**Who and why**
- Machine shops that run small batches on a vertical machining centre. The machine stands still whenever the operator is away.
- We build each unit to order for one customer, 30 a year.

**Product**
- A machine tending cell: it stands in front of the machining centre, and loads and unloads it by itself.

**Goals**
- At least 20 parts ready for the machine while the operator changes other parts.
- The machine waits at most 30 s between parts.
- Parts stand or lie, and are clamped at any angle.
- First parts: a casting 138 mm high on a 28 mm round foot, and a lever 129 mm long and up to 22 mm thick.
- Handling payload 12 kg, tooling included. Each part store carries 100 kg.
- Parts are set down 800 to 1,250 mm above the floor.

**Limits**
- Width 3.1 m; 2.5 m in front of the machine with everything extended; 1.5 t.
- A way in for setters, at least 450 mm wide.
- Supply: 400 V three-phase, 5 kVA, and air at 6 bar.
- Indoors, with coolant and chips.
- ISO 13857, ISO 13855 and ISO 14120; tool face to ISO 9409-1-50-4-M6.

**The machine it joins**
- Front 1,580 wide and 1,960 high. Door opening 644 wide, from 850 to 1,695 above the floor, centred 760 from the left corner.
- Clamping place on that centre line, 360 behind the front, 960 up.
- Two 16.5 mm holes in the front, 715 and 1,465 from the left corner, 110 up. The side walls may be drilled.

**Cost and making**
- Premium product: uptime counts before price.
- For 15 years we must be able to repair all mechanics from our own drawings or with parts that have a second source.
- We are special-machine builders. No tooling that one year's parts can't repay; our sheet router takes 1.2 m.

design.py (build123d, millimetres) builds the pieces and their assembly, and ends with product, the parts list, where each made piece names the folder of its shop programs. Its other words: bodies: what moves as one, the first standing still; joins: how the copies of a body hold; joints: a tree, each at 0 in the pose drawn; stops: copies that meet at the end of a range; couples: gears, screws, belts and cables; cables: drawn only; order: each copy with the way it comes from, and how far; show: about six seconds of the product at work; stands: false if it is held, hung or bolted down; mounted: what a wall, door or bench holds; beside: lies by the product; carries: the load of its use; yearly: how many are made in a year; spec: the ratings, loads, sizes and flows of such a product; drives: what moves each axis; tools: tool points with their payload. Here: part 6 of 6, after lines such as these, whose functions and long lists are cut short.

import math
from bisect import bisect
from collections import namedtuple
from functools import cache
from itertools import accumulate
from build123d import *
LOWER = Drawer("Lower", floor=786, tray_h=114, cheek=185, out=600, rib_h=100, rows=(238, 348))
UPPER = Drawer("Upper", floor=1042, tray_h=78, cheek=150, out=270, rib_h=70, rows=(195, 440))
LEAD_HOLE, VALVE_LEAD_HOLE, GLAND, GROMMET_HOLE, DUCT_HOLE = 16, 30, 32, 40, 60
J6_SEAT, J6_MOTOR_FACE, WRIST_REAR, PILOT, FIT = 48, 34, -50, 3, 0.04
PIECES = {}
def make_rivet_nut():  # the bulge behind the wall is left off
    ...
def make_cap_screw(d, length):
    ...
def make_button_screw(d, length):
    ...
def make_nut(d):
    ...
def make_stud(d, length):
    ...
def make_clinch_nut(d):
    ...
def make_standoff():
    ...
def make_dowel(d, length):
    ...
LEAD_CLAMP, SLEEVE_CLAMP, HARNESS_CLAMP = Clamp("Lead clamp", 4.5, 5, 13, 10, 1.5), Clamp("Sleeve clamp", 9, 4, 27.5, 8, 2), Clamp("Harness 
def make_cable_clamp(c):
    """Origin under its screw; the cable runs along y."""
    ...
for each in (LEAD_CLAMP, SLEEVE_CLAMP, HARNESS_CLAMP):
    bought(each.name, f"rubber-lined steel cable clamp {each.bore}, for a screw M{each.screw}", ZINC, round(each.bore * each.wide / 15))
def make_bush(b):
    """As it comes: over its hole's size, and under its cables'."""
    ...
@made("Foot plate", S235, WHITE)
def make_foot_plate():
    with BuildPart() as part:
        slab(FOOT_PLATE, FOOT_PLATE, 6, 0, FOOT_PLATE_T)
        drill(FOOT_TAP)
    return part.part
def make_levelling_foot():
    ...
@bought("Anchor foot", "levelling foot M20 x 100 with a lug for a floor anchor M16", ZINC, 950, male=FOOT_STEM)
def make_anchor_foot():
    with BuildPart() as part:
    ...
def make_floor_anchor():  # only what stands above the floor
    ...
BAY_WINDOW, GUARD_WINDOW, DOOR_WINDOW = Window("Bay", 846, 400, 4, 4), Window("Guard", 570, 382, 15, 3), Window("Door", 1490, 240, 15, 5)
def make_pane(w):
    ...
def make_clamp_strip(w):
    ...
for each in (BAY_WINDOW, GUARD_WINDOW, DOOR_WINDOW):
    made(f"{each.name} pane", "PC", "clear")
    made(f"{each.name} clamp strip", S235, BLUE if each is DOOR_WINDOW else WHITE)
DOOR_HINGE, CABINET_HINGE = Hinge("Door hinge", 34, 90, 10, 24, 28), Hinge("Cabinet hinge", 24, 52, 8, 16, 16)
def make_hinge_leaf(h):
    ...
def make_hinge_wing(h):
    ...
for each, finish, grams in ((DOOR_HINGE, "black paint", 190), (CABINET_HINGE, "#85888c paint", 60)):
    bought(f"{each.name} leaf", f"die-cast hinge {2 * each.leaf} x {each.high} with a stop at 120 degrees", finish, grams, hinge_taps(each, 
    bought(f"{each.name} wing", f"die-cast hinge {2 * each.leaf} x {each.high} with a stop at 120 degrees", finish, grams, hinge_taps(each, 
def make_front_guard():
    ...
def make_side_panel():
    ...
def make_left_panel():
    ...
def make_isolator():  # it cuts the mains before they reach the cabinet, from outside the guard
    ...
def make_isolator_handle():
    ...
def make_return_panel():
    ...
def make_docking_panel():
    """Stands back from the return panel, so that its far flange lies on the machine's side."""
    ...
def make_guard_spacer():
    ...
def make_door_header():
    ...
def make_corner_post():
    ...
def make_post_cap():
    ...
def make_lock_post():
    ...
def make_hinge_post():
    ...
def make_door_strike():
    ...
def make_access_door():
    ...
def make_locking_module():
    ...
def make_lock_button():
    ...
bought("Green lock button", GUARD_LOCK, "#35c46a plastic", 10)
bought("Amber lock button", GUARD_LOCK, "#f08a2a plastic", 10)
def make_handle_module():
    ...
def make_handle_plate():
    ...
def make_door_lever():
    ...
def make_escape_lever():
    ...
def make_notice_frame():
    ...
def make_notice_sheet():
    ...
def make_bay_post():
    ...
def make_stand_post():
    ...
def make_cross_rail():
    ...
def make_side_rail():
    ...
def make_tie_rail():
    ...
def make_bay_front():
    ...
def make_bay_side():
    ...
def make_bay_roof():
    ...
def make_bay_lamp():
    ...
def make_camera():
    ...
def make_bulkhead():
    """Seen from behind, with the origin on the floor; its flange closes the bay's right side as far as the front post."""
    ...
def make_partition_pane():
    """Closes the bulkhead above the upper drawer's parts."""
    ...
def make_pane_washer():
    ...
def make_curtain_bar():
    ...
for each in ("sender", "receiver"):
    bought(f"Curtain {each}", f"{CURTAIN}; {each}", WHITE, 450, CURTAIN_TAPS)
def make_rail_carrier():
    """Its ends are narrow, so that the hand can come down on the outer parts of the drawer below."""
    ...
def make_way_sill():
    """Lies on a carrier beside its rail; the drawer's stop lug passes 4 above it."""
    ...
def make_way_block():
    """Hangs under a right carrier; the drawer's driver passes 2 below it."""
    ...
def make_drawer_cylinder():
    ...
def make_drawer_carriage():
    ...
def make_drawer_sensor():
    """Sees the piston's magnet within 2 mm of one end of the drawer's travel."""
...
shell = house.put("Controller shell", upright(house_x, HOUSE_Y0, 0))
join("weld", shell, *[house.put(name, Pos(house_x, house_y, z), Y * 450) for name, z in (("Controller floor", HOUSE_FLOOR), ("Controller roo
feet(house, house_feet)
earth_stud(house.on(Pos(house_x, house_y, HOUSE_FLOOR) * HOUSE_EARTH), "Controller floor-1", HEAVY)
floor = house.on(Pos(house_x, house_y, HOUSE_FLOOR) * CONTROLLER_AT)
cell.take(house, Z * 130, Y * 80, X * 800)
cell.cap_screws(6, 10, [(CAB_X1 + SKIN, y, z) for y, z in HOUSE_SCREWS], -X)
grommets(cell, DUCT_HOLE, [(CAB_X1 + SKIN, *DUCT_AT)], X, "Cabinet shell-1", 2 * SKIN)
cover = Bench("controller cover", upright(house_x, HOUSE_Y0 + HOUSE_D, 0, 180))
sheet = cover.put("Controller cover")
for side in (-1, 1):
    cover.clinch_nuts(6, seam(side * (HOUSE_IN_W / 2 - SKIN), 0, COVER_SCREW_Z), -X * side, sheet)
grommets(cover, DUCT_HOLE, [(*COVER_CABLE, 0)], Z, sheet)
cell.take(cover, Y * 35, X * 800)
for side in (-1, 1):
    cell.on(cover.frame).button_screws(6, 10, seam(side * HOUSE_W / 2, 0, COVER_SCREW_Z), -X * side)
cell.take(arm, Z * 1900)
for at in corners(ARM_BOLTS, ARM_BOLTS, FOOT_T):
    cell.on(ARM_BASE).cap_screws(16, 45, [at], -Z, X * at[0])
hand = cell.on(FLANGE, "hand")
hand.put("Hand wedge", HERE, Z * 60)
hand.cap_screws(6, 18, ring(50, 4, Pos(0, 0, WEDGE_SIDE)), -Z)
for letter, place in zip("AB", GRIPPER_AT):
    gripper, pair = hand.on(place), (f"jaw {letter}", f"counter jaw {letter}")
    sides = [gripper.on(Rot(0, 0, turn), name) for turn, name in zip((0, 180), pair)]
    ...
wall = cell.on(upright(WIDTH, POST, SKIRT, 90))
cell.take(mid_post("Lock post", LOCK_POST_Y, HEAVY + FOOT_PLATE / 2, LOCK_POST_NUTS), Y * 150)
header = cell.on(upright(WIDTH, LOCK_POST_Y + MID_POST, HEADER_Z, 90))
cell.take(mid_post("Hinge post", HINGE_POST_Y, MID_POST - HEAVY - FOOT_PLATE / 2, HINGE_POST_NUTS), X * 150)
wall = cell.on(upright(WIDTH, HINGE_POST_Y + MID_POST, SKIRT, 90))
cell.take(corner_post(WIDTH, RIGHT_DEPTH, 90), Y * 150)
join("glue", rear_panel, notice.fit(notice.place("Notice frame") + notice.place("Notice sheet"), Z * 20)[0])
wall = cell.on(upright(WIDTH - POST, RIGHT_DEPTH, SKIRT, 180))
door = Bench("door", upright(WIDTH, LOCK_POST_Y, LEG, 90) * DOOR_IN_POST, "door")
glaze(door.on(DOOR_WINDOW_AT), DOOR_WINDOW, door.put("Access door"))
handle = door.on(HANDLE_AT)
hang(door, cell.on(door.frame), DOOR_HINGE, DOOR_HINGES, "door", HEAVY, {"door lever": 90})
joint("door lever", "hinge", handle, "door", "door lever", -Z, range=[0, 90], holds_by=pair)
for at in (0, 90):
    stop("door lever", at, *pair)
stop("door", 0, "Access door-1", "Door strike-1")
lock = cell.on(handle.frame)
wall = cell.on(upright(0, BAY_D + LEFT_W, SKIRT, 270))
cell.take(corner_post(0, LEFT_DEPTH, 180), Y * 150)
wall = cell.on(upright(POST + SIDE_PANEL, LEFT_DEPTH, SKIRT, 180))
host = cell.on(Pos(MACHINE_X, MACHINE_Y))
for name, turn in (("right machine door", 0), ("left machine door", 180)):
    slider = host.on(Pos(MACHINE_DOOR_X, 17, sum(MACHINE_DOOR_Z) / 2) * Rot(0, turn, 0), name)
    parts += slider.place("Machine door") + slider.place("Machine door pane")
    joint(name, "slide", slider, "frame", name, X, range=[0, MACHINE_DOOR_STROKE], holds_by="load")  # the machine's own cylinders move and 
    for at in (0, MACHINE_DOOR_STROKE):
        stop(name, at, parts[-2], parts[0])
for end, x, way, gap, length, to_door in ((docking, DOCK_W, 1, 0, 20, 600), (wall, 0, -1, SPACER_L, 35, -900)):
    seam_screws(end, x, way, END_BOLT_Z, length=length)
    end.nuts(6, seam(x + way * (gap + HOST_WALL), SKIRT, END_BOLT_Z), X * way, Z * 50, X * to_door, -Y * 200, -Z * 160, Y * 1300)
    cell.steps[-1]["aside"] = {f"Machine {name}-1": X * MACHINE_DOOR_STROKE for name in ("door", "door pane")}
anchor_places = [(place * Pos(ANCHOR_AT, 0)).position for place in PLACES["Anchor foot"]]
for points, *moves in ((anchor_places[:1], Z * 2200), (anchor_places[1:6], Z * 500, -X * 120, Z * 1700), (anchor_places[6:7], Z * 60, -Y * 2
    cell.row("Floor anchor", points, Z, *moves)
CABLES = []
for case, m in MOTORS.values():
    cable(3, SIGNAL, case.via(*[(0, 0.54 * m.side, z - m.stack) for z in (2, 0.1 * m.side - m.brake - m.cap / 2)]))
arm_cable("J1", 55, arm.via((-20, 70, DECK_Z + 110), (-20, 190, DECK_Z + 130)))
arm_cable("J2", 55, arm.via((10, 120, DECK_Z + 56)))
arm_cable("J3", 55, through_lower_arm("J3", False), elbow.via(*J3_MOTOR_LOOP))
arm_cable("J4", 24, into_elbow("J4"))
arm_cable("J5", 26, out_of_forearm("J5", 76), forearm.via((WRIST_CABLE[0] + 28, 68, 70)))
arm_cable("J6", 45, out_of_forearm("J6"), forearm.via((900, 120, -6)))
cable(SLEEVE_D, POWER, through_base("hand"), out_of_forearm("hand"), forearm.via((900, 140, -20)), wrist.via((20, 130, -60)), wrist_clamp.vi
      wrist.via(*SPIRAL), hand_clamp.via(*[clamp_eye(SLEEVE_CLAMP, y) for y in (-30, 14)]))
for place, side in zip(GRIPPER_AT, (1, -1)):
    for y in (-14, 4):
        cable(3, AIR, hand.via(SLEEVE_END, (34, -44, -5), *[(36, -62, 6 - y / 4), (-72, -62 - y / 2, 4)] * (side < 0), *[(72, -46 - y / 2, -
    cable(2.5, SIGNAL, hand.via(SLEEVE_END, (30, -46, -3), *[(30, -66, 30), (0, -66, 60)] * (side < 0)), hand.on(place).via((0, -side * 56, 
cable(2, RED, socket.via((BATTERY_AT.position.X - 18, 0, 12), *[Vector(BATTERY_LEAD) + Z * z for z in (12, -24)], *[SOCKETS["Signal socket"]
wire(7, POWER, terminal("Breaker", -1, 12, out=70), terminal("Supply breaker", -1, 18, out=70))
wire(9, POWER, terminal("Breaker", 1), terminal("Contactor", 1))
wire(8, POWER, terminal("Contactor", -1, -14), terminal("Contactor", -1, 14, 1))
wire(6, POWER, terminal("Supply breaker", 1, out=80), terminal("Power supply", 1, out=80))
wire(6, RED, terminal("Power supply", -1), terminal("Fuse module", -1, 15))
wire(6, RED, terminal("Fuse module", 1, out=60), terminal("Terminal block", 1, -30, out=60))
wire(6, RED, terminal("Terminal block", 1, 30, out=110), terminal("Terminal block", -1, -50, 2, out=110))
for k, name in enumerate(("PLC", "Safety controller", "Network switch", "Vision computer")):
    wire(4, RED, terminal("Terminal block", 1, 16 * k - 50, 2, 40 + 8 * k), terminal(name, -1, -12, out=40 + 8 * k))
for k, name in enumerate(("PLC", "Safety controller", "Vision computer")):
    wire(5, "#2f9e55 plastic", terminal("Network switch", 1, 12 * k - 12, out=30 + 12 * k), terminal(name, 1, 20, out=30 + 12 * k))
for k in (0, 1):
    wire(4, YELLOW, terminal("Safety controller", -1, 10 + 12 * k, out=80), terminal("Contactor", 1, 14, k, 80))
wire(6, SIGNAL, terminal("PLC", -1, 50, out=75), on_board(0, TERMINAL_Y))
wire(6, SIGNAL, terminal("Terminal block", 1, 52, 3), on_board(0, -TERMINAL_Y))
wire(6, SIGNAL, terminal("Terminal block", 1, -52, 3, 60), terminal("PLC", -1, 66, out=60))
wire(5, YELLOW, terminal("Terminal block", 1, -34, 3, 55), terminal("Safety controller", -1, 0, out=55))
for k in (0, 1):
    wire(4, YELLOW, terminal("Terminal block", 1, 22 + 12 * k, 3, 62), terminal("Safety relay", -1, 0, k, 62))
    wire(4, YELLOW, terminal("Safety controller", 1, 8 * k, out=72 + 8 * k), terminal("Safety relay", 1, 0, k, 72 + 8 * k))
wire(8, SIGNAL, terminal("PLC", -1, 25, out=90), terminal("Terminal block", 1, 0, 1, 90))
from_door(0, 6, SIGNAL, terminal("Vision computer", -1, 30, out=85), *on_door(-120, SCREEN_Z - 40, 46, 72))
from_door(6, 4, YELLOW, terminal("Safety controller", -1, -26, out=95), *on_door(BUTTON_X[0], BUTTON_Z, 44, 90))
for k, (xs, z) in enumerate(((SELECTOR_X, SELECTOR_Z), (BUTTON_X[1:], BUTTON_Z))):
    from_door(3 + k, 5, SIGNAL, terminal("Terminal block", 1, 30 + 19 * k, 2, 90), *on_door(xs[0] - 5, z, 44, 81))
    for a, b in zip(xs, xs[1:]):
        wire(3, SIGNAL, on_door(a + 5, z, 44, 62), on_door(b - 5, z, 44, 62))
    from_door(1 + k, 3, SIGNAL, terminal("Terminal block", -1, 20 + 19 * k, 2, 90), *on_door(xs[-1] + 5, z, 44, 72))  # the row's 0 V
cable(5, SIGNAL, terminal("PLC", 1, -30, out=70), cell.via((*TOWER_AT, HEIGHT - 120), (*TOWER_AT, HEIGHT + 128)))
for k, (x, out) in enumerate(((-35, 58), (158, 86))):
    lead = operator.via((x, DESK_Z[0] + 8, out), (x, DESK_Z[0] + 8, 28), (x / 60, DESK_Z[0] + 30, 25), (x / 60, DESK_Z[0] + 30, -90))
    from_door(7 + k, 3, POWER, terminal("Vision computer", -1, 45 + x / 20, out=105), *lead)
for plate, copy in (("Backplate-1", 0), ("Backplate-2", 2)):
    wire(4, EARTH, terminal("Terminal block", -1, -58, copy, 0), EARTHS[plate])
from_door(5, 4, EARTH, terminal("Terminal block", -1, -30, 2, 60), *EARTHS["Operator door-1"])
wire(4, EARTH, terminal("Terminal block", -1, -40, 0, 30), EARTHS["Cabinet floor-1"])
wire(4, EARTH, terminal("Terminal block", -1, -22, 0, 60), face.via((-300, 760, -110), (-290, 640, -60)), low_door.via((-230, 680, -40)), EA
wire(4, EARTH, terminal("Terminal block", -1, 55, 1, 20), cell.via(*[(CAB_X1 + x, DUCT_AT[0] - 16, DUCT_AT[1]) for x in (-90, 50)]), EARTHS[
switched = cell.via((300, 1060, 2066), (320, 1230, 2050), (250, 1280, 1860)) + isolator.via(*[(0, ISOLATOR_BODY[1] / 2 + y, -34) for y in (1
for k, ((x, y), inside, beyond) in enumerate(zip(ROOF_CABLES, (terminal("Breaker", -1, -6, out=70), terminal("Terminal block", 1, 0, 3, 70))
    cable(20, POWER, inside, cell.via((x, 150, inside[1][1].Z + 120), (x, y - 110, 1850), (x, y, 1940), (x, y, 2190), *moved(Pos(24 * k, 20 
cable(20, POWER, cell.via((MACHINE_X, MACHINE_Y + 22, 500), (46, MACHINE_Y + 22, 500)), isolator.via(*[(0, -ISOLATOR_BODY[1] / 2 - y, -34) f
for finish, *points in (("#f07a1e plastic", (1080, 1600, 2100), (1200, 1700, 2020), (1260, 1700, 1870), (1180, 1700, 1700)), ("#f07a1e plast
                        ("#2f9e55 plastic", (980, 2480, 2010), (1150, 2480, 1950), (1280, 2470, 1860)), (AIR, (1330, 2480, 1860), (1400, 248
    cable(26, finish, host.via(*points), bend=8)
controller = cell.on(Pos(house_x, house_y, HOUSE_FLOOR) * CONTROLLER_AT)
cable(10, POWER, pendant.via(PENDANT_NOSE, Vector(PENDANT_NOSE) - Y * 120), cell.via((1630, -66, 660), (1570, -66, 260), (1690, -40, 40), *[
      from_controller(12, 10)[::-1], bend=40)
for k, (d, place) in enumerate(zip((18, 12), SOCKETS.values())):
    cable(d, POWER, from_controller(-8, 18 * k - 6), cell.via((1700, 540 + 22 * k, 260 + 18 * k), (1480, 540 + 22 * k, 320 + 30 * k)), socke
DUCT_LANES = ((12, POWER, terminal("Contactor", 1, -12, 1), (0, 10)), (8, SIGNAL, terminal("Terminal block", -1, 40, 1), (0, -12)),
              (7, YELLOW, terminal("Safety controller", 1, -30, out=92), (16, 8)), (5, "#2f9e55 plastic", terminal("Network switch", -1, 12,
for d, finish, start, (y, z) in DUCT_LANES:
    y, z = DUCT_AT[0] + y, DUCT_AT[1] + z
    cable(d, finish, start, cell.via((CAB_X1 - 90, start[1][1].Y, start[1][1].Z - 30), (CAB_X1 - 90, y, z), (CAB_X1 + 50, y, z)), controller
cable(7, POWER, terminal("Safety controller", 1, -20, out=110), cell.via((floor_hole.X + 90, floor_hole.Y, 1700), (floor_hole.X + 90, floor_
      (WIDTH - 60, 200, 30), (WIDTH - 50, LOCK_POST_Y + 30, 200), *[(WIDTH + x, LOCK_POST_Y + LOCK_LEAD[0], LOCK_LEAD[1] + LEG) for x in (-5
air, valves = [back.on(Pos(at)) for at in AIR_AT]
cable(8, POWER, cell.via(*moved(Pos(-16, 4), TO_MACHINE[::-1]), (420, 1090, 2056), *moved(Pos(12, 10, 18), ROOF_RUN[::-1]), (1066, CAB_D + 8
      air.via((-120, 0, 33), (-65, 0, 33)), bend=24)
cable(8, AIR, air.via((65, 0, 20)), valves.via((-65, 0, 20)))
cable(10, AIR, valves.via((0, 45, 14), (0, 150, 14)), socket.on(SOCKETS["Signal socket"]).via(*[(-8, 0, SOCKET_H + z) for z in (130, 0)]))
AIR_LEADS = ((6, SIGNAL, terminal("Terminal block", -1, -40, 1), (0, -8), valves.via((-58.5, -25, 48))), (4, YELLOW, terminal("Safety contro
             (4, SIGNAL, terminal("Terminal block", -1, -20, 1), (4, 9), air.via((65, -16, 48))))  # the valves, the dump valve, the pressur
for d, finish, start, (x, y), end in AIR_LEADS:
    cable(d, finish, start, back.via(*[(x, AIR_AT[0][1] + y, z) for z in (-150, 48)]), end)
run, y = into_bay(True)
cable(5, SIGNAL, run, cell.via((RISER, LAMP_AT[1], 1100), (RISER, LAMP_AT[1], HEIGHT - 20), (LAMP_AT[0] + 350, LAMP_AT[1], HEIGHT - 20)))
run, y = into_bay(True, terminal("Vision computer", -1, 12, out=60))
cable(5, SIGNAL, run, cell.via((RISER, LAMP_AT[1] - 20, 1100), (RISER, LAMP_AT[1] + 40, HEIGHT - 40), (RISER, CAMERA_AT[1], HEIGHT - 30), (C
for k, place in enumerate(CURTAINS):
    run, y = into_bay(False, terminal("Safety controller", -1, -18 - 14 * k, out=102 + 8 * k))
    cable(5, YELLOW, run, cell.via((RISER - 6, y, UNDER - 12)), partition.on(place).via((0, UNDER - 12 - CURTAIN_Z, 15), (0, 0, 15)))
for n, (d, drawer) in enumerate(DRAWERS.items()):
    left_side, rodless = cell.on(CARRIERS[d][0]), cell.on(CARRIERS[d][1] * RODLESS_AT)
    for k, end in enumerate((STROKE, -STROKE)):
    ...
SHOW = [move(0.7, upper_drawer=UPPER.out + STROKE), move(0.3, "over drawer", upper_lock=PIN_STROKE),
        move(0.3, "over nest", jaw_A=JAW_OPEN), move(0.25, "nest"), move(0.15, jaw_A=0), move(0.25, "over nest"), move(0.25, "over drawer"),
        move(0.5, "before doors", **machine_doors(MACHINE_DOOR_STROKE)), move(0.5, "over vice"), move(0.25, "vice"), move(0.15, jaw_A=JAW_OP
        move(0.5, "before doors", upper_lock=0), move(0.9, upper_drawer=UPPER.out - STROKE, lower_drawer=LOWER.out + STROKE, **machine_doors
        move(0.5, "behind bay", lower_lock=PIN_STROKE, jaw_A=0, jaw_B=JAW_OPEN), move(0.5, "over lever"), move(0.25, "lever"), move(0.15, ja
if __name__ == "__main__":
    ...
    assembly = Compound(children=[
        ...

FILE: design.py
        *[place * make_rotor(LARGE) for place in PLACES["Large rotor"]],  # Large rotor
        *[place * make_brake(LARGE) for place in PLACES["Large brake"]],  # Large brake
        *[place * make_encoder(LARGE) for place in PLACES["Large encoder"]],  # Large encoder
        *[place * make_motor_bearing(LARGE) for place in PLACES["Large motor bearing"]],  # Large motor bearing
        PLACES["J1 pinion"][0] * make_j1_pinion(),  # J1 pinion-1
        PLACES["End washer"][0] * make_end_washer(),  # End washer-1
        PLACES["Cap screw M6x16"][0] * make_cap_screw(6, 16),  # Cap screw M6x16-1
        *[place * make_cap_screw(8, 25) for place in PLACES["Cap screw M8x25"]],  # Cap screw M8x25
        *[place * make_motor_plug(LARGE) for place in PLACES["Large plug"]],  # Large plug
        PLACES["J2 case"][0] * make_reducer_case(R2),  # J2 case-1
        PLACES["J2 input"][0] * make_reducer_input(R2),  # J2 input-1
        PLACES["J2 output"][0] * make_reducer_output(R2),  # J2 output-1
        PLACES["J2 seal"][0] * make_lip_seal(R2),  # J2 seal-1
        *[place * make_main_bearing(R2) for place in PLACES["J2 bearing"]],  # J2 bearing
        PLACES["J2 stop"][0] * make_j2_stop(),  # J2 stop-1
        PLACES["Arm base"][0] * make_arm_base(),  # Arm base-1
        *[place * make_cap_screw(12, 40) for place in PLACES["Cap screw M12x40"]],  # Cap screw M12x40
        *[place * make_diamond_pin(12, 40) for place in PLACES["Dowel 12x40"]],  # Dowel 12x40
        PLACES["J1 cable tube"][0] * make_j1_cable_tube(),  # J1 cable tube-1
        PLACES["Seal sleeve"][0] * make_seal_sleeve(),  # Seal sleeve-1
        *[place * make_cap_screw(5, 14) for place in PLACES["Cap screw M5x14"]],  # Cap screw M5x14
        PLACES["Lower arm"][0] * make_lower_arm(),  # Lower arm-1
        PLACES["Stop pin"][0] * make_dowel(J2_PIN_D + FIT, J2_PIN_L),  # Stop pin-1
        *[place * make_bush(WINDOW_BUSH) for place in PLACES["Window bush"]],  # Window bush
        *[place * make_cap_screw(10, 35) for place in PLACES["Cap screw M10x35"]],  # Cap screw M10x35
        *[place * make_diamond_pin(10, 35) for place in PLACES["Dowel 10x35"]],  # Dowel 10x35
        PLACES["Shoulder cap"][0] * make_hub_cap(HUBS[0]),  # Shoulder cap-1
        PLACES["Elbow cap"][0] * make_hub_cap(HUBS[1]),  # Elbow cap-1
        PLACES["Socket plate"][0] * make_socket_plate(),  # Socket plate-1
        *[place * make_cap_screw(10, 30) for place in PLACES["Cap screw M10x30"]],  # Cap screw M10x30
        PLACES["Arm socket"][0] * make_arm_socket(),  # Arm socket-1
        PLACES["Signal socket"][0] * make_arm_socket(),  # Signal socket-1
        PLACES["Battery box"][0] * make_battery_box(),  # Battery box-1
        *[place * make_bay_post() for place in PLACES["Bay post"]],  # Bay post
        PLACES["Stand post"][0] * make_stand_post(),  # Stand post-1
        *[place * make_cross_rail() for place in PLACES["Cross rail"]],  # Cross rail
        *[place * make_side_rail() for place in PLACES["Side rail"]],  # Side rail
        PLACES["Tie rail"][0] * make_tie_rail(),  # Tie rail-1
        PLACES["Bulkhead"][0] * make_bulkhead(),  # Bulkhead-1
        *[place * make_stud(5, 18) for place in PLACES["Stud M5x18"]],  # Stud M5x18
        *[place * make_rail_carrier() for place in PLACES["Rail carrier"]],  # Rail carrier
        *[place * make_way_sill() for place in PLACES["Way sill"]],  # Way sill
        *[place * make_way_block() for place in PLACES["Way block"]],  # Way block
        PLACES["Bay front"][0] * make_bay_front(),  # Bay front-1
        PLACES["Bay side"][0] * make_bay_side(),  # Bay side-1
        PLACES["Bay roof"][0] * make_bay_roof(),  # Bay roof-1
        *[place * make_levelling_foot() for place in PLACES["Levelling foot"]],  # Levelling foot
        *[place * make_rivet_nut() for place in PLACES["Rivet nut"]],  # Rivet nut
        *[place * make_pane(BAY_WINDOW) for place in PLACES["Bay pane"]],  # Bay pane
        *[place * make_clamp_strip(BAY_WINDOW) for place in PLACES["Bay clamp strip"]],  # Bay clamp strip
        *[place * make_nut(5) for place in PLACES["Nut M5"]],  # Nut M5
        *[place * make_grommet(40, 2) for place in PLACES["Grommet 40x2"]],  # Grommet 40x2
        PLACES["Partition pane"][0] * make_partition_pane(),  # Partition pane-1
        *[place * make_pane_washer() for place in PLACES["Pane washer"]],  # Pane washer
        PLACES["Curtain sender"][0] * make_curtain_bar(),  # Curtain sender-1
        *[place * make_button_screw(5, 8) for place in PLACES["Button screw M5x8"]],  # Button screw M5x8
        PLACES["Curtain receiver"][0] * make_curtain_bar(),  # Curtain receiver-1
        PLACES["Bay lamp"][0] * make_bay_lamp(),  # Bay lamp-1
        PLACES["Camera"][0] * make_camera(),  # Camera-1
        *[place * make_cable_reel() for place in PLACES["Cable reel"]],  # Cable reel

        *[place * make_button_screw(5, 12) for place in PLACES["Button screw M5x12"]],  # Button screw M5x12
        *[place * make_lock_cylinder() for place in PLACES["Lock cylinder"]],  # Lock cylinder
        *[place * make_lock_pin() for place in PLACES["Lock pin"]],  # Lock pin
        *[place * make_cap_screw(6, 14) for place in PLACES["Cap screw M6x14"]],  # Cap screw M6x14
        PLACES["Upper tray"][0] * make_tray(UPPER),  # Upper tray-1
        *[place * make_stop_lug() for place in PLACES["Stop lug"]],  # Stop lug
        *[place * make_rib(UPPER) for place in PLACES["Upper rib"]],  # Upper rib
        *[place * make_drawer_driver() for place in PLACES["Drawer driver"]],  # Drawer driver
        *[place * make_stud(5, 10) for place in PLACES["Stud M5x10"]],  # Stud M5x10
        *[place * make_cable_clamp(LEAD_CLAMP) for place in PLACES["Lead clamp"]],  # Lead clamp
        *[place * make_lead_clip() for place in PLACES["Lead clip"]],  # Lead clip
        *[place * make_grommet(20, 3) for place in PLACES["Grommet 20x3"]],  # Grommet 20x3
        PLACES["Upper drawer front"][0] * make_drawer_front(UPPER),  # Upper drawer front-1
        *[place * make_button_screw(6, 12) for place in PLACES["Button screw M6x12"]],  # Button screw M6x12
        *[place * make_drawer_button() for place in PLACES["Drawer button"]],  # Drawer button
        *[place * make_ring_nut(16) for place in PLACES["Small button nut"]],  # Small button nut
        PLACES["Red drawer lamp"][0] * make_drawer_button(),  # Red drawer lamp-1
        *[place * make_slide_rail() for place in PLACES["Slide rail"]],  # Slide rail
        *[place * make_slide_runner() for place in PLACES["Slide runner"]],  # Slide runner
        *[place * make_cap_screw(6, 12) for place in PLACES["Cap screw M6x12"]],  # Cap screw M6x12
        *[place * make_drip_tray() for place in PLACES["Drip tray"]],  # Drip tray
        *[place * make_locator() for place in PLACES["Locator"]],  # Locator
        *[place * make_button_screw(6, 20) for place in PLACES["Button screw M6x20"]],  # Button screw M6x20
        *[place * make_fixture_plate(UPPER) for place in PLACES["Upper fixture plate"]],  # Upper fixture plate
        *[place * make_standing_workpiece() for place in PLACES["Standing workpiece"]],  # Standing workpiece
        *[place * make_buffer() for place in PLACES["Buffer"]],  # Buffer
        *[place * make_drawer_cylinder() for place in PLACES["Drawer cylinder"]],  # Drawer cylinder
        *[place * make_drawer_carriage() for place in PLACES["Drawer carriage"]],  # Drawer carriage
        *[place * make_drawer_sensor() for place in PLACES["Drawer sensor"]],  # Drawer sensor
        PLACES["Lower tray"][0] * make_tray(LOWER),  # Lower tray-1
        *[place * make_rib(LOWER) for place in PLACES["Lower rib"]],  # Lower rib
        PLACES["Lower drawer front"][0] * make_drawer_front(LOWER),  # Lower drawer front-1
        PLACES["Dark drawer lamp"][0] * make_drawer_button(),  # Dark drawer lamp-1
        *[place * make_fixture_plate(LOWER) for place in PLACES["Lower fixture plate"]],  # Lower fixture plate
        *[place * make_lying_workpiece() for place in PLACES["Lying workpiece"]],  # Lying workpiece
        *[place * make_cap_screw(6, 18) for place in PLACES["Cap screw M6x18"]],  # Cap screw M6x18
        PLACES["Cabinet shell"][0] * make_cabinet_shell(),  # Cabinet shell-1
        *[place * make_clinch_nut(6) for place in PLACES["Clinch nut M6"]],  # Clinch nut M6
        *[place * make_clinch_nut(5) for place in PLACES["Clinch nut M5"]],  # Clinch nut M5
        *[place * make_door_stop() for place in PLACES["Door stop"]],  # Door stop
        *[place * make_pivot_tab() for place in PLACES["Pivot tab"]],  # Pivot tab
        PLACES["Cabinet floor"][0] * make_cabinet_floor(),  # Cabinet floor-1
        PLACES["Cabinet roof"][0] * make_cabinet_roof(),  # Cabinet roof-1
        *[place * make_stud(6, 12) for place in PLACES["Stud M6x12"]],  # Stud M6x12
        *[place * make_lock_washer() for place in PLACES["Lock washer"]],  # Lock washer
        *[place * make_earth_lug() for place in PLACES["Earth lug"]],  # Earth lug
        *[place * make_nut(6) for place in PLACES["Nut M6"]],  # Nut M6
        *[place * make_cable_gland() for place in PLACES["Cable gland"]],  # Cable gland
        *[place * make_ring_nut(GLAND) for place in PLACES["Gland nut"]],  # Gland nut
        *[place * make_grommet(16, 2) for place in PLACES["Grommet 16x2"]],  # Grommet 16x2
        PLACES["Tower foot"][0] * make_tower_foot(),  # Tower foot-1
        PLACES["Tower pole"][0] * make_tower_pole(),  # Tower pole-1
        PLACES["Green lens"][0] * make_green_lens(),  # Green lens-1
        PLACES["Clear lens"][0] * make_clear_lens(),  # Clear lens-1
        PLACES["Tower buzzer"][0] * make_tower_buzzer(),  # Tower buzzer-1
        *[place * make_button_screw(4, 8) for place in PLACES["Button screw M4x8"]],  # Button screw M4x8
        PLACES["Operator door"][0] * make_operator_door(),  # Operator door-1
        PLACES["Touchscreen"][0] * make_touchscreen(),  # Touchscreen-1
        PLACES["Screen glass"][0] * make_screen_glass(),  # Screen glass-1
        *[place * make_vent() for place in PLACES["Vent"]],  # Vent
        *[place * make_button_screw(4, 6) for place in PLACES["Button screw M4x6"]],  # Button screw M4x6
        PLACES["Stop collar"][0] * make_stop_collar(),  # Stop collar-1
        PLACES["Stop button"][0] * make_stop_button(),  # Stop button-1
        *[place * make_ring_nut(22) for place in PLACES["Button nut"]],  # Button nut
        PLACES["Reset button"][0] * make_push_button(),  # Reset button-1
        PLACES["Start button"][0] * make_push_button(),  # Start button-1
        PLACES["Ready lamp"][0] * make_push_button(),  # Ready lamp-1
        PLACES["Halt button"][0] * make_push_button(),  # Halt button-1
        PLACES["Call button"][0] * make_push_button(),  # Call button-1
        *[place * make_selector() for place in PLACES["Selector"]],  # Selector
        PLACES["Key lock"][0] * make_key_lock(),  # Key lock-1
        PLACES["Lock plug"][0] * make_lock_plug(),  # Lock plug-1
        PLACES["Desk frame"][0] * make_desk_frame(),  # Desk frame-1
        PLACES["Keyboard shelf"][0] * make_keyboard_shelf(),  # Keyboard shelf-1
        *[place * make_pivot_sleeve() for place in PLACES["Pivot sleeve"]],  # Pivot sleeve
        *[place * make_latch_cam() for place in PLACES["Latch cam"]],  # Latch cam
        *[place * make_button_screw(5, 10) for place in PLACES["Button screw M5x10"]],  # Button screw M5x10
        PLACES["Keyboard"][0] * make_keyboard(),  # Keyboard-1
        PLACES["Mouse"][0] * make_mouse(),  # Mouse-1
        PLACES["Pendant hook"][0] * make_pendant_hook(),  # Pendant hook-1
        PLACES["Pendant"][0] * make_pendant(),  # Pendant-1
        PLACES["Pendant display"][0] * make_pendant_display(),  # Pendant display-1
        PLACES["Pendant keys"][0] * make_pendant_keys(),  # Pendant keys-1
        PLACES["Pendant stop"][0] * make_pendant_stop(),  # Pendant stop-1
        PLACES["Cabinet door"][0] * make_cabinet_door(),  # Cabinet door-1
        PLACES["Latch housing"][0] * make_latch_housing(),  # Latch housing-1
        PLACES["Latch handle"][0] * make_latch_handle(),  # Latch handle-1
        *[place * make_hinge_leaf(CABINET_HINGE) for place in PLACES["Cabinet hinge leaf"]],  # Cabinet hinge leaf
        *[place * make_hinge_wing(CABINET_HINGE) for place in PLACES["Cabinet hinge wing"]],  # Cabinet hinge wing
        PLACES["Cabinet back"][0] * make_cabinet_back(),  # Cabinet back-1
        PLACES["Grommet 30x2"][0] * make_grommet(30, 2),  # Grommet 30x2-1
        PLACES["Air unit"][0] * make_air_unit(),  # Air unit-1
        PLACES["Valve block"][0] * make_valve_block(),  # Valve block-1
        *[place * make_backplate() for place in PLACES["Backplate"]],  # Backplate
        *[place * make_hat_rail() for place in PLACES["Hat rail"]],  # Hat rail
        PLACES["Breaker"][0] * make_device("Breaker"),  # Breaker-1
        PLACES["Supply breaker"][0] * make_device("Supply breaker"),  # Supply breaker-1
        *[place * make_device("Contactor") for place in PLACES["Contactor"]],  # Contactor
        PLACES["Power supply"][0] * make_device("Power supply"),  # Power supply-1
        PLACES["Fuse module"][0] * make_device("Fuse module"),  # Fuse module-1
        *[place * make_device("Terminal block") for place in PLACES["Terminal block"]],  # Terminal block
        *[place * make_standoff() for place in PLACES["Standoff M3x10"]],  # Standoff M3x10
        PLACES["Relay board"][0] * make_relay_board(),  # Relay board-1
        *[place * make_cap_screw(3, 6) for place in PLACES["Cap screw M3x6"]],  # Cap screw M3x6
        PLACES["PLC"][0] * make_device("PLC"),  # PLC-1
        PLACES["Safety controller"][0] * make_device("Safety controller"),  # Safety controller-1
        *[place * make_device("Safety relay") for place in PLACES["Safety relay"]],  # Safety relay
        PLACES["Network switch"][0] * make_device("Network switch"),  # Network switch-1
        PLACES["Vision computer"][0] * make_device("Vision computer"),  # Vision computer-1
        *[place * make_button_screw(6, 10) for place in PLACES["Button screw M6x10"]],  # Button screw M6x10
        PLACES["Front guard"][0] * make_front_guard(),  # Front guard-1
        PLACES["Guard pane"][0] * make_pane(GUARD_WINDOW),  # Guard pane-1
        *[place * make_clamp_strip(GUARD_WINDOW) for place in PLACES["Guard clamp strip"]],  # Guard clamp strip
        *[place * make_cap_screw(6, 10) for place in PLACES["Cap screw M6x10"]],  # Cap screw M6x10
        *[place * make_corner_post() for place in PLACES["Corner post"]],  # Corner post
        *[place * make_post_cap() for place in PLACES["Post cap"]],  # Post cap
        PLACES["Controller shell"][0] * make_controller_shell(),  # Controller shell-1
        PLACES["Controller floor"][0] * make_controller_floor(),  # Controller floor-1
        PLACES["Controller roof"][0] * make_controller_roof(),  # Controller roof-1
        PLACES["Arm controller"][0] * make_arm_controller(),  # Arm controller-1
        *[place * make_button_screw(8, 12) for place in PLACES["Button screw M8x12"]],  # Button screw M8x12
        PLACES["Grommet 60x4"][0] * make_grommet(60, 4),  # Grommet 60x4-1
        PLACES["Controller cover"][0] * make_controller_cover(),  # Controller cover-1
        PLACES["Grommet 60x2"][0] * make_grommet(60, 2),  # Grommet 60x2-1
        *[place * make_cap_screw(16, 45) for place in PLACES["Cap screw M16x45"]],  # Cap screw M16x45
        PLACES["Hand wedge"][0] * make_hand_wedge(),  # Hand wedge-1
        *[place * make_gripper_body() for place in PLACES["Gripper body"]],  # Gripper body
        *[place * make_gripper_pinion() for place in PLACES["Gripper pinion"]],  # Gripper pinion
        *[place * make_gripper_jaw() for place in PLACES["Gripper jaw"]],  # Gripper jaw
        *[place * make_cap_screw(5, 30) for place in PLACES["Cap screw M5x30"]],  # Cap screw M5x30
        *[place * make_finger() for place in PLACES["Finger"]],  # Finger
        *[place * make_side_panel() for place in PLACES["Side panel"]],  # Side panel
        PLACES["Lock post"][0] * make_lock_post(),  # Lock post-1
        PLACES["Door strike"][0] * make_door_strike(),  # Door strike-1
        PLACES["Grommet 16x3"][0] * make_grommet(16, 3),  # Grommet 16x3-1
        PLACES["Door header"][0] * make_door_header(),  # Door header-1
        PLACES["Hinge post"][0] * make_hinge_post(),  # Hinge post-1
        PLACES["Notice frame"][0] * make_notice_frame(),  # Notice frame-1
        PLACES["Notice sheet"][0] * make_notice_sheet(),  # Notice sheet-1
        PLACES["Return panel"][0] * make_return_panel(),  # Return panel-1
        PLACES["Docking panel"][0] * make_docking_panel(),  # Docking panel-1
        PLACES["Access door"][0] * make_access_door(),  # Access door-1
        PLACES["Door pane"][0] * make_pane(DOOR_WINDOW),  # Door pane-1
        *[place * make_clamp_strip(DOOR_WINDOW) for place in PLACES["Door clamp strip"]],  # Door clamp strip
        PLACES["Handle module"][0] * make_handle_module(),  # Handle module-1
        PLACES["Door lever"][0] * make_door_lever(),  # Door lever-1
        PLACES["Handle plate"][0] * make_handle_plate(),  # Handle plate-1
        PLACES["Escape lever"][0] * make_escape_lever(),  # Escape lever-1
        *[place * make_hinge_leaf(DOOR_HINGE) for place in PLACES["Door hinge leaf"]],  # Door hinge leaf
        *[place * make_hinge_wing(DOOR_HINGE) for place in PLACES["Door hinge wing"]],  # Door hinge wing
        PLACES["Locking module"][0] * make_locking_module(),  # Locking module-1
        *[place * make_lock_button() for place in PLACES["Green lock button"]],  # Green lock button
        *[place * make_lock_button() for place in PLACES["Amber lock button"]],  # Amber lock button
        PLACES["Left panel"][0] * make_left_panel(),  # Left panel-1
        PLACES["Isolator"][0] * make_isolator(),  # Isolator-1
        PLACES["Isolator handle"][0] * make_isolator_handle(),  # Isolator handle-1
        PLACES["Machine body"][0] * make_machine_body(),  # Machine body-1
        PLACES["Machine bellows"][0] * make_machine_bellows(),  # Machine bellows-1
        PLACES["Machine column"][0] * make_machine_column(),  # Machine column-1
        PLACES["Machine spindle motor"][0] * make_machine_spindle_motor(),  # Machine spindle motor-1
        PLACES["Machine table"][0] * make_machine_table(),  # Machine table-1
        PLACES["Machine spindle"][0] * make_machine_spindle(),  # Machine spindle-1
        PLACES["Machine tower"][0] * make_machine_tower(),  # Machine tower-1
        PLACES["Machine handles"][0] * make_machine_handles(),  # Machine handles-1
        PLACES["Machine stop"][0] * make_machine_stop(),  # Machine stop-1
        PLACES["Machine switch"][0] * make_machine_switch(),  # Machine switch-1
        PLACES["Machine brace"][0] * make_machine_brace(),  # Machine brace-1
        PLACES["Machine sign"][0] * make_machine_sign(),  # Machine sign-1
        *[place * make_machine_door() for place in PLACES["Machine door"]],  # Machine door
        *[place * make_machine_door_pane() for place in PLACES["Machine door pane"]],  # Machine door pane
        *[place * make_guard_spacer() for place in PLACES["Guard spacer"]],  # Guard spacer
        *[place * make_cap_screw(6, 35) for place in PLACES["Cap screw M6x35"]],  # Cap screw M6x35
        *[place * make_floor_anchor() for place in PLACES["Floor anchor"]],  # Floor anchor
    ])

product = {
    "name": "Machine tending cell with two drawers and a six-axis arm",
    "yearly": 30,

    "pieces": PIECES,
    "bodies": BODIES,
    "joins": JOINS,
    "joints": JOINTS,
    "stops": STOPS,
    "couples": COUPLES,
    "drives": DRIVES,
    "tools": [{"on": "Tool flange-1", "at": hand.at((0, 0, 100)), "payload_kg": 12}],
    # Rail 400 V 3~ 25 A: from the machine to the isolator in the left wall, and on over the roof; breaker, two safety contactors in series, the controller's amplifier (3 kVA).
    # Rail 24 V 10 A: breaker 6 A, power supply, fuse module; terminals, PLC, safety controller, network switch, computer, screen, lamp, camera, light curtain, valves, the controller's logic.
    # Earth: a stud and a wire each for both backplates, the cabinet, its two doors and the controller's cabinet; a core of the power and hybrid cables for the arm's base and each motor.
    # Motors J1 to J6: the controller's six-axis amplifier (40 A peak), by the power cable to the arm's socket and one hybrid cable each.
    # Brakes: the controller's 24 V brake outputs, in the same hybrid cables. Encoders: its encoder inputs, by the signal cable to the signal socket,
    #   the hybrid cables and a lead on each motor; 6 V backup from the battery box.
    # Stop button, pendant's stop and enabling switch, position monitor, guard lock, machine's stop: two channels each to the safety controller.
    #   It drops both contactors and the dump valve, and by its two safety relays, which it reads back, the machine's "cell safe". With the door open, the enabling switch alone lets the arm be jogged.
    # Light curtain: two channels to the safety controller, which for it drops the contactors alone: the air stays on, so that a drawer ends its stroke and clears the beams.
    # Machine: cycle end, doors open and vice clamped are PLC inputs; cycle start, clamp, open door and air blast go by the relay board.
    # Drawer sensors, lock switches, drawer buttons, panel buttons, selectors, pressure switch: PLC inputs. Lamps, tower, valves, relay board: PLC outputs.
    # Camera: to the vision computer, which gives each part's angle to the arm's controller by the network switch.
    # Grippers and lock cylinders: 6 bar from the valve block, drawer cylinders 3, throttled to 0.2 m/s; the grippers' hoses and switch leads run in the sleeve. The controller's fan is its own.
    "cables": CABLES,
    "order": cell.steps,
    "show": SHOW,
    "stands": False,
    "mounted": [f"{name}-{k + 1}" for name in ("Anchor foot", "Floor anchor") for k in range(len(anchor_places))],
    "beside": ["Machine body-1"],  # the machine stands on a foundation of its own
    "carries": [{"on": [f"{d.name} fixture plate-{k}" for k in (1, 2)], "newtons": 1000} for d in DRAWERS],
    "spec": {"grams": 1350000, "volts": 400, "watts": 5000, "mates": [["Tool flange-1", "PCD 50"]]},  # the mass is an estimate for cell and arm, without the machine
}
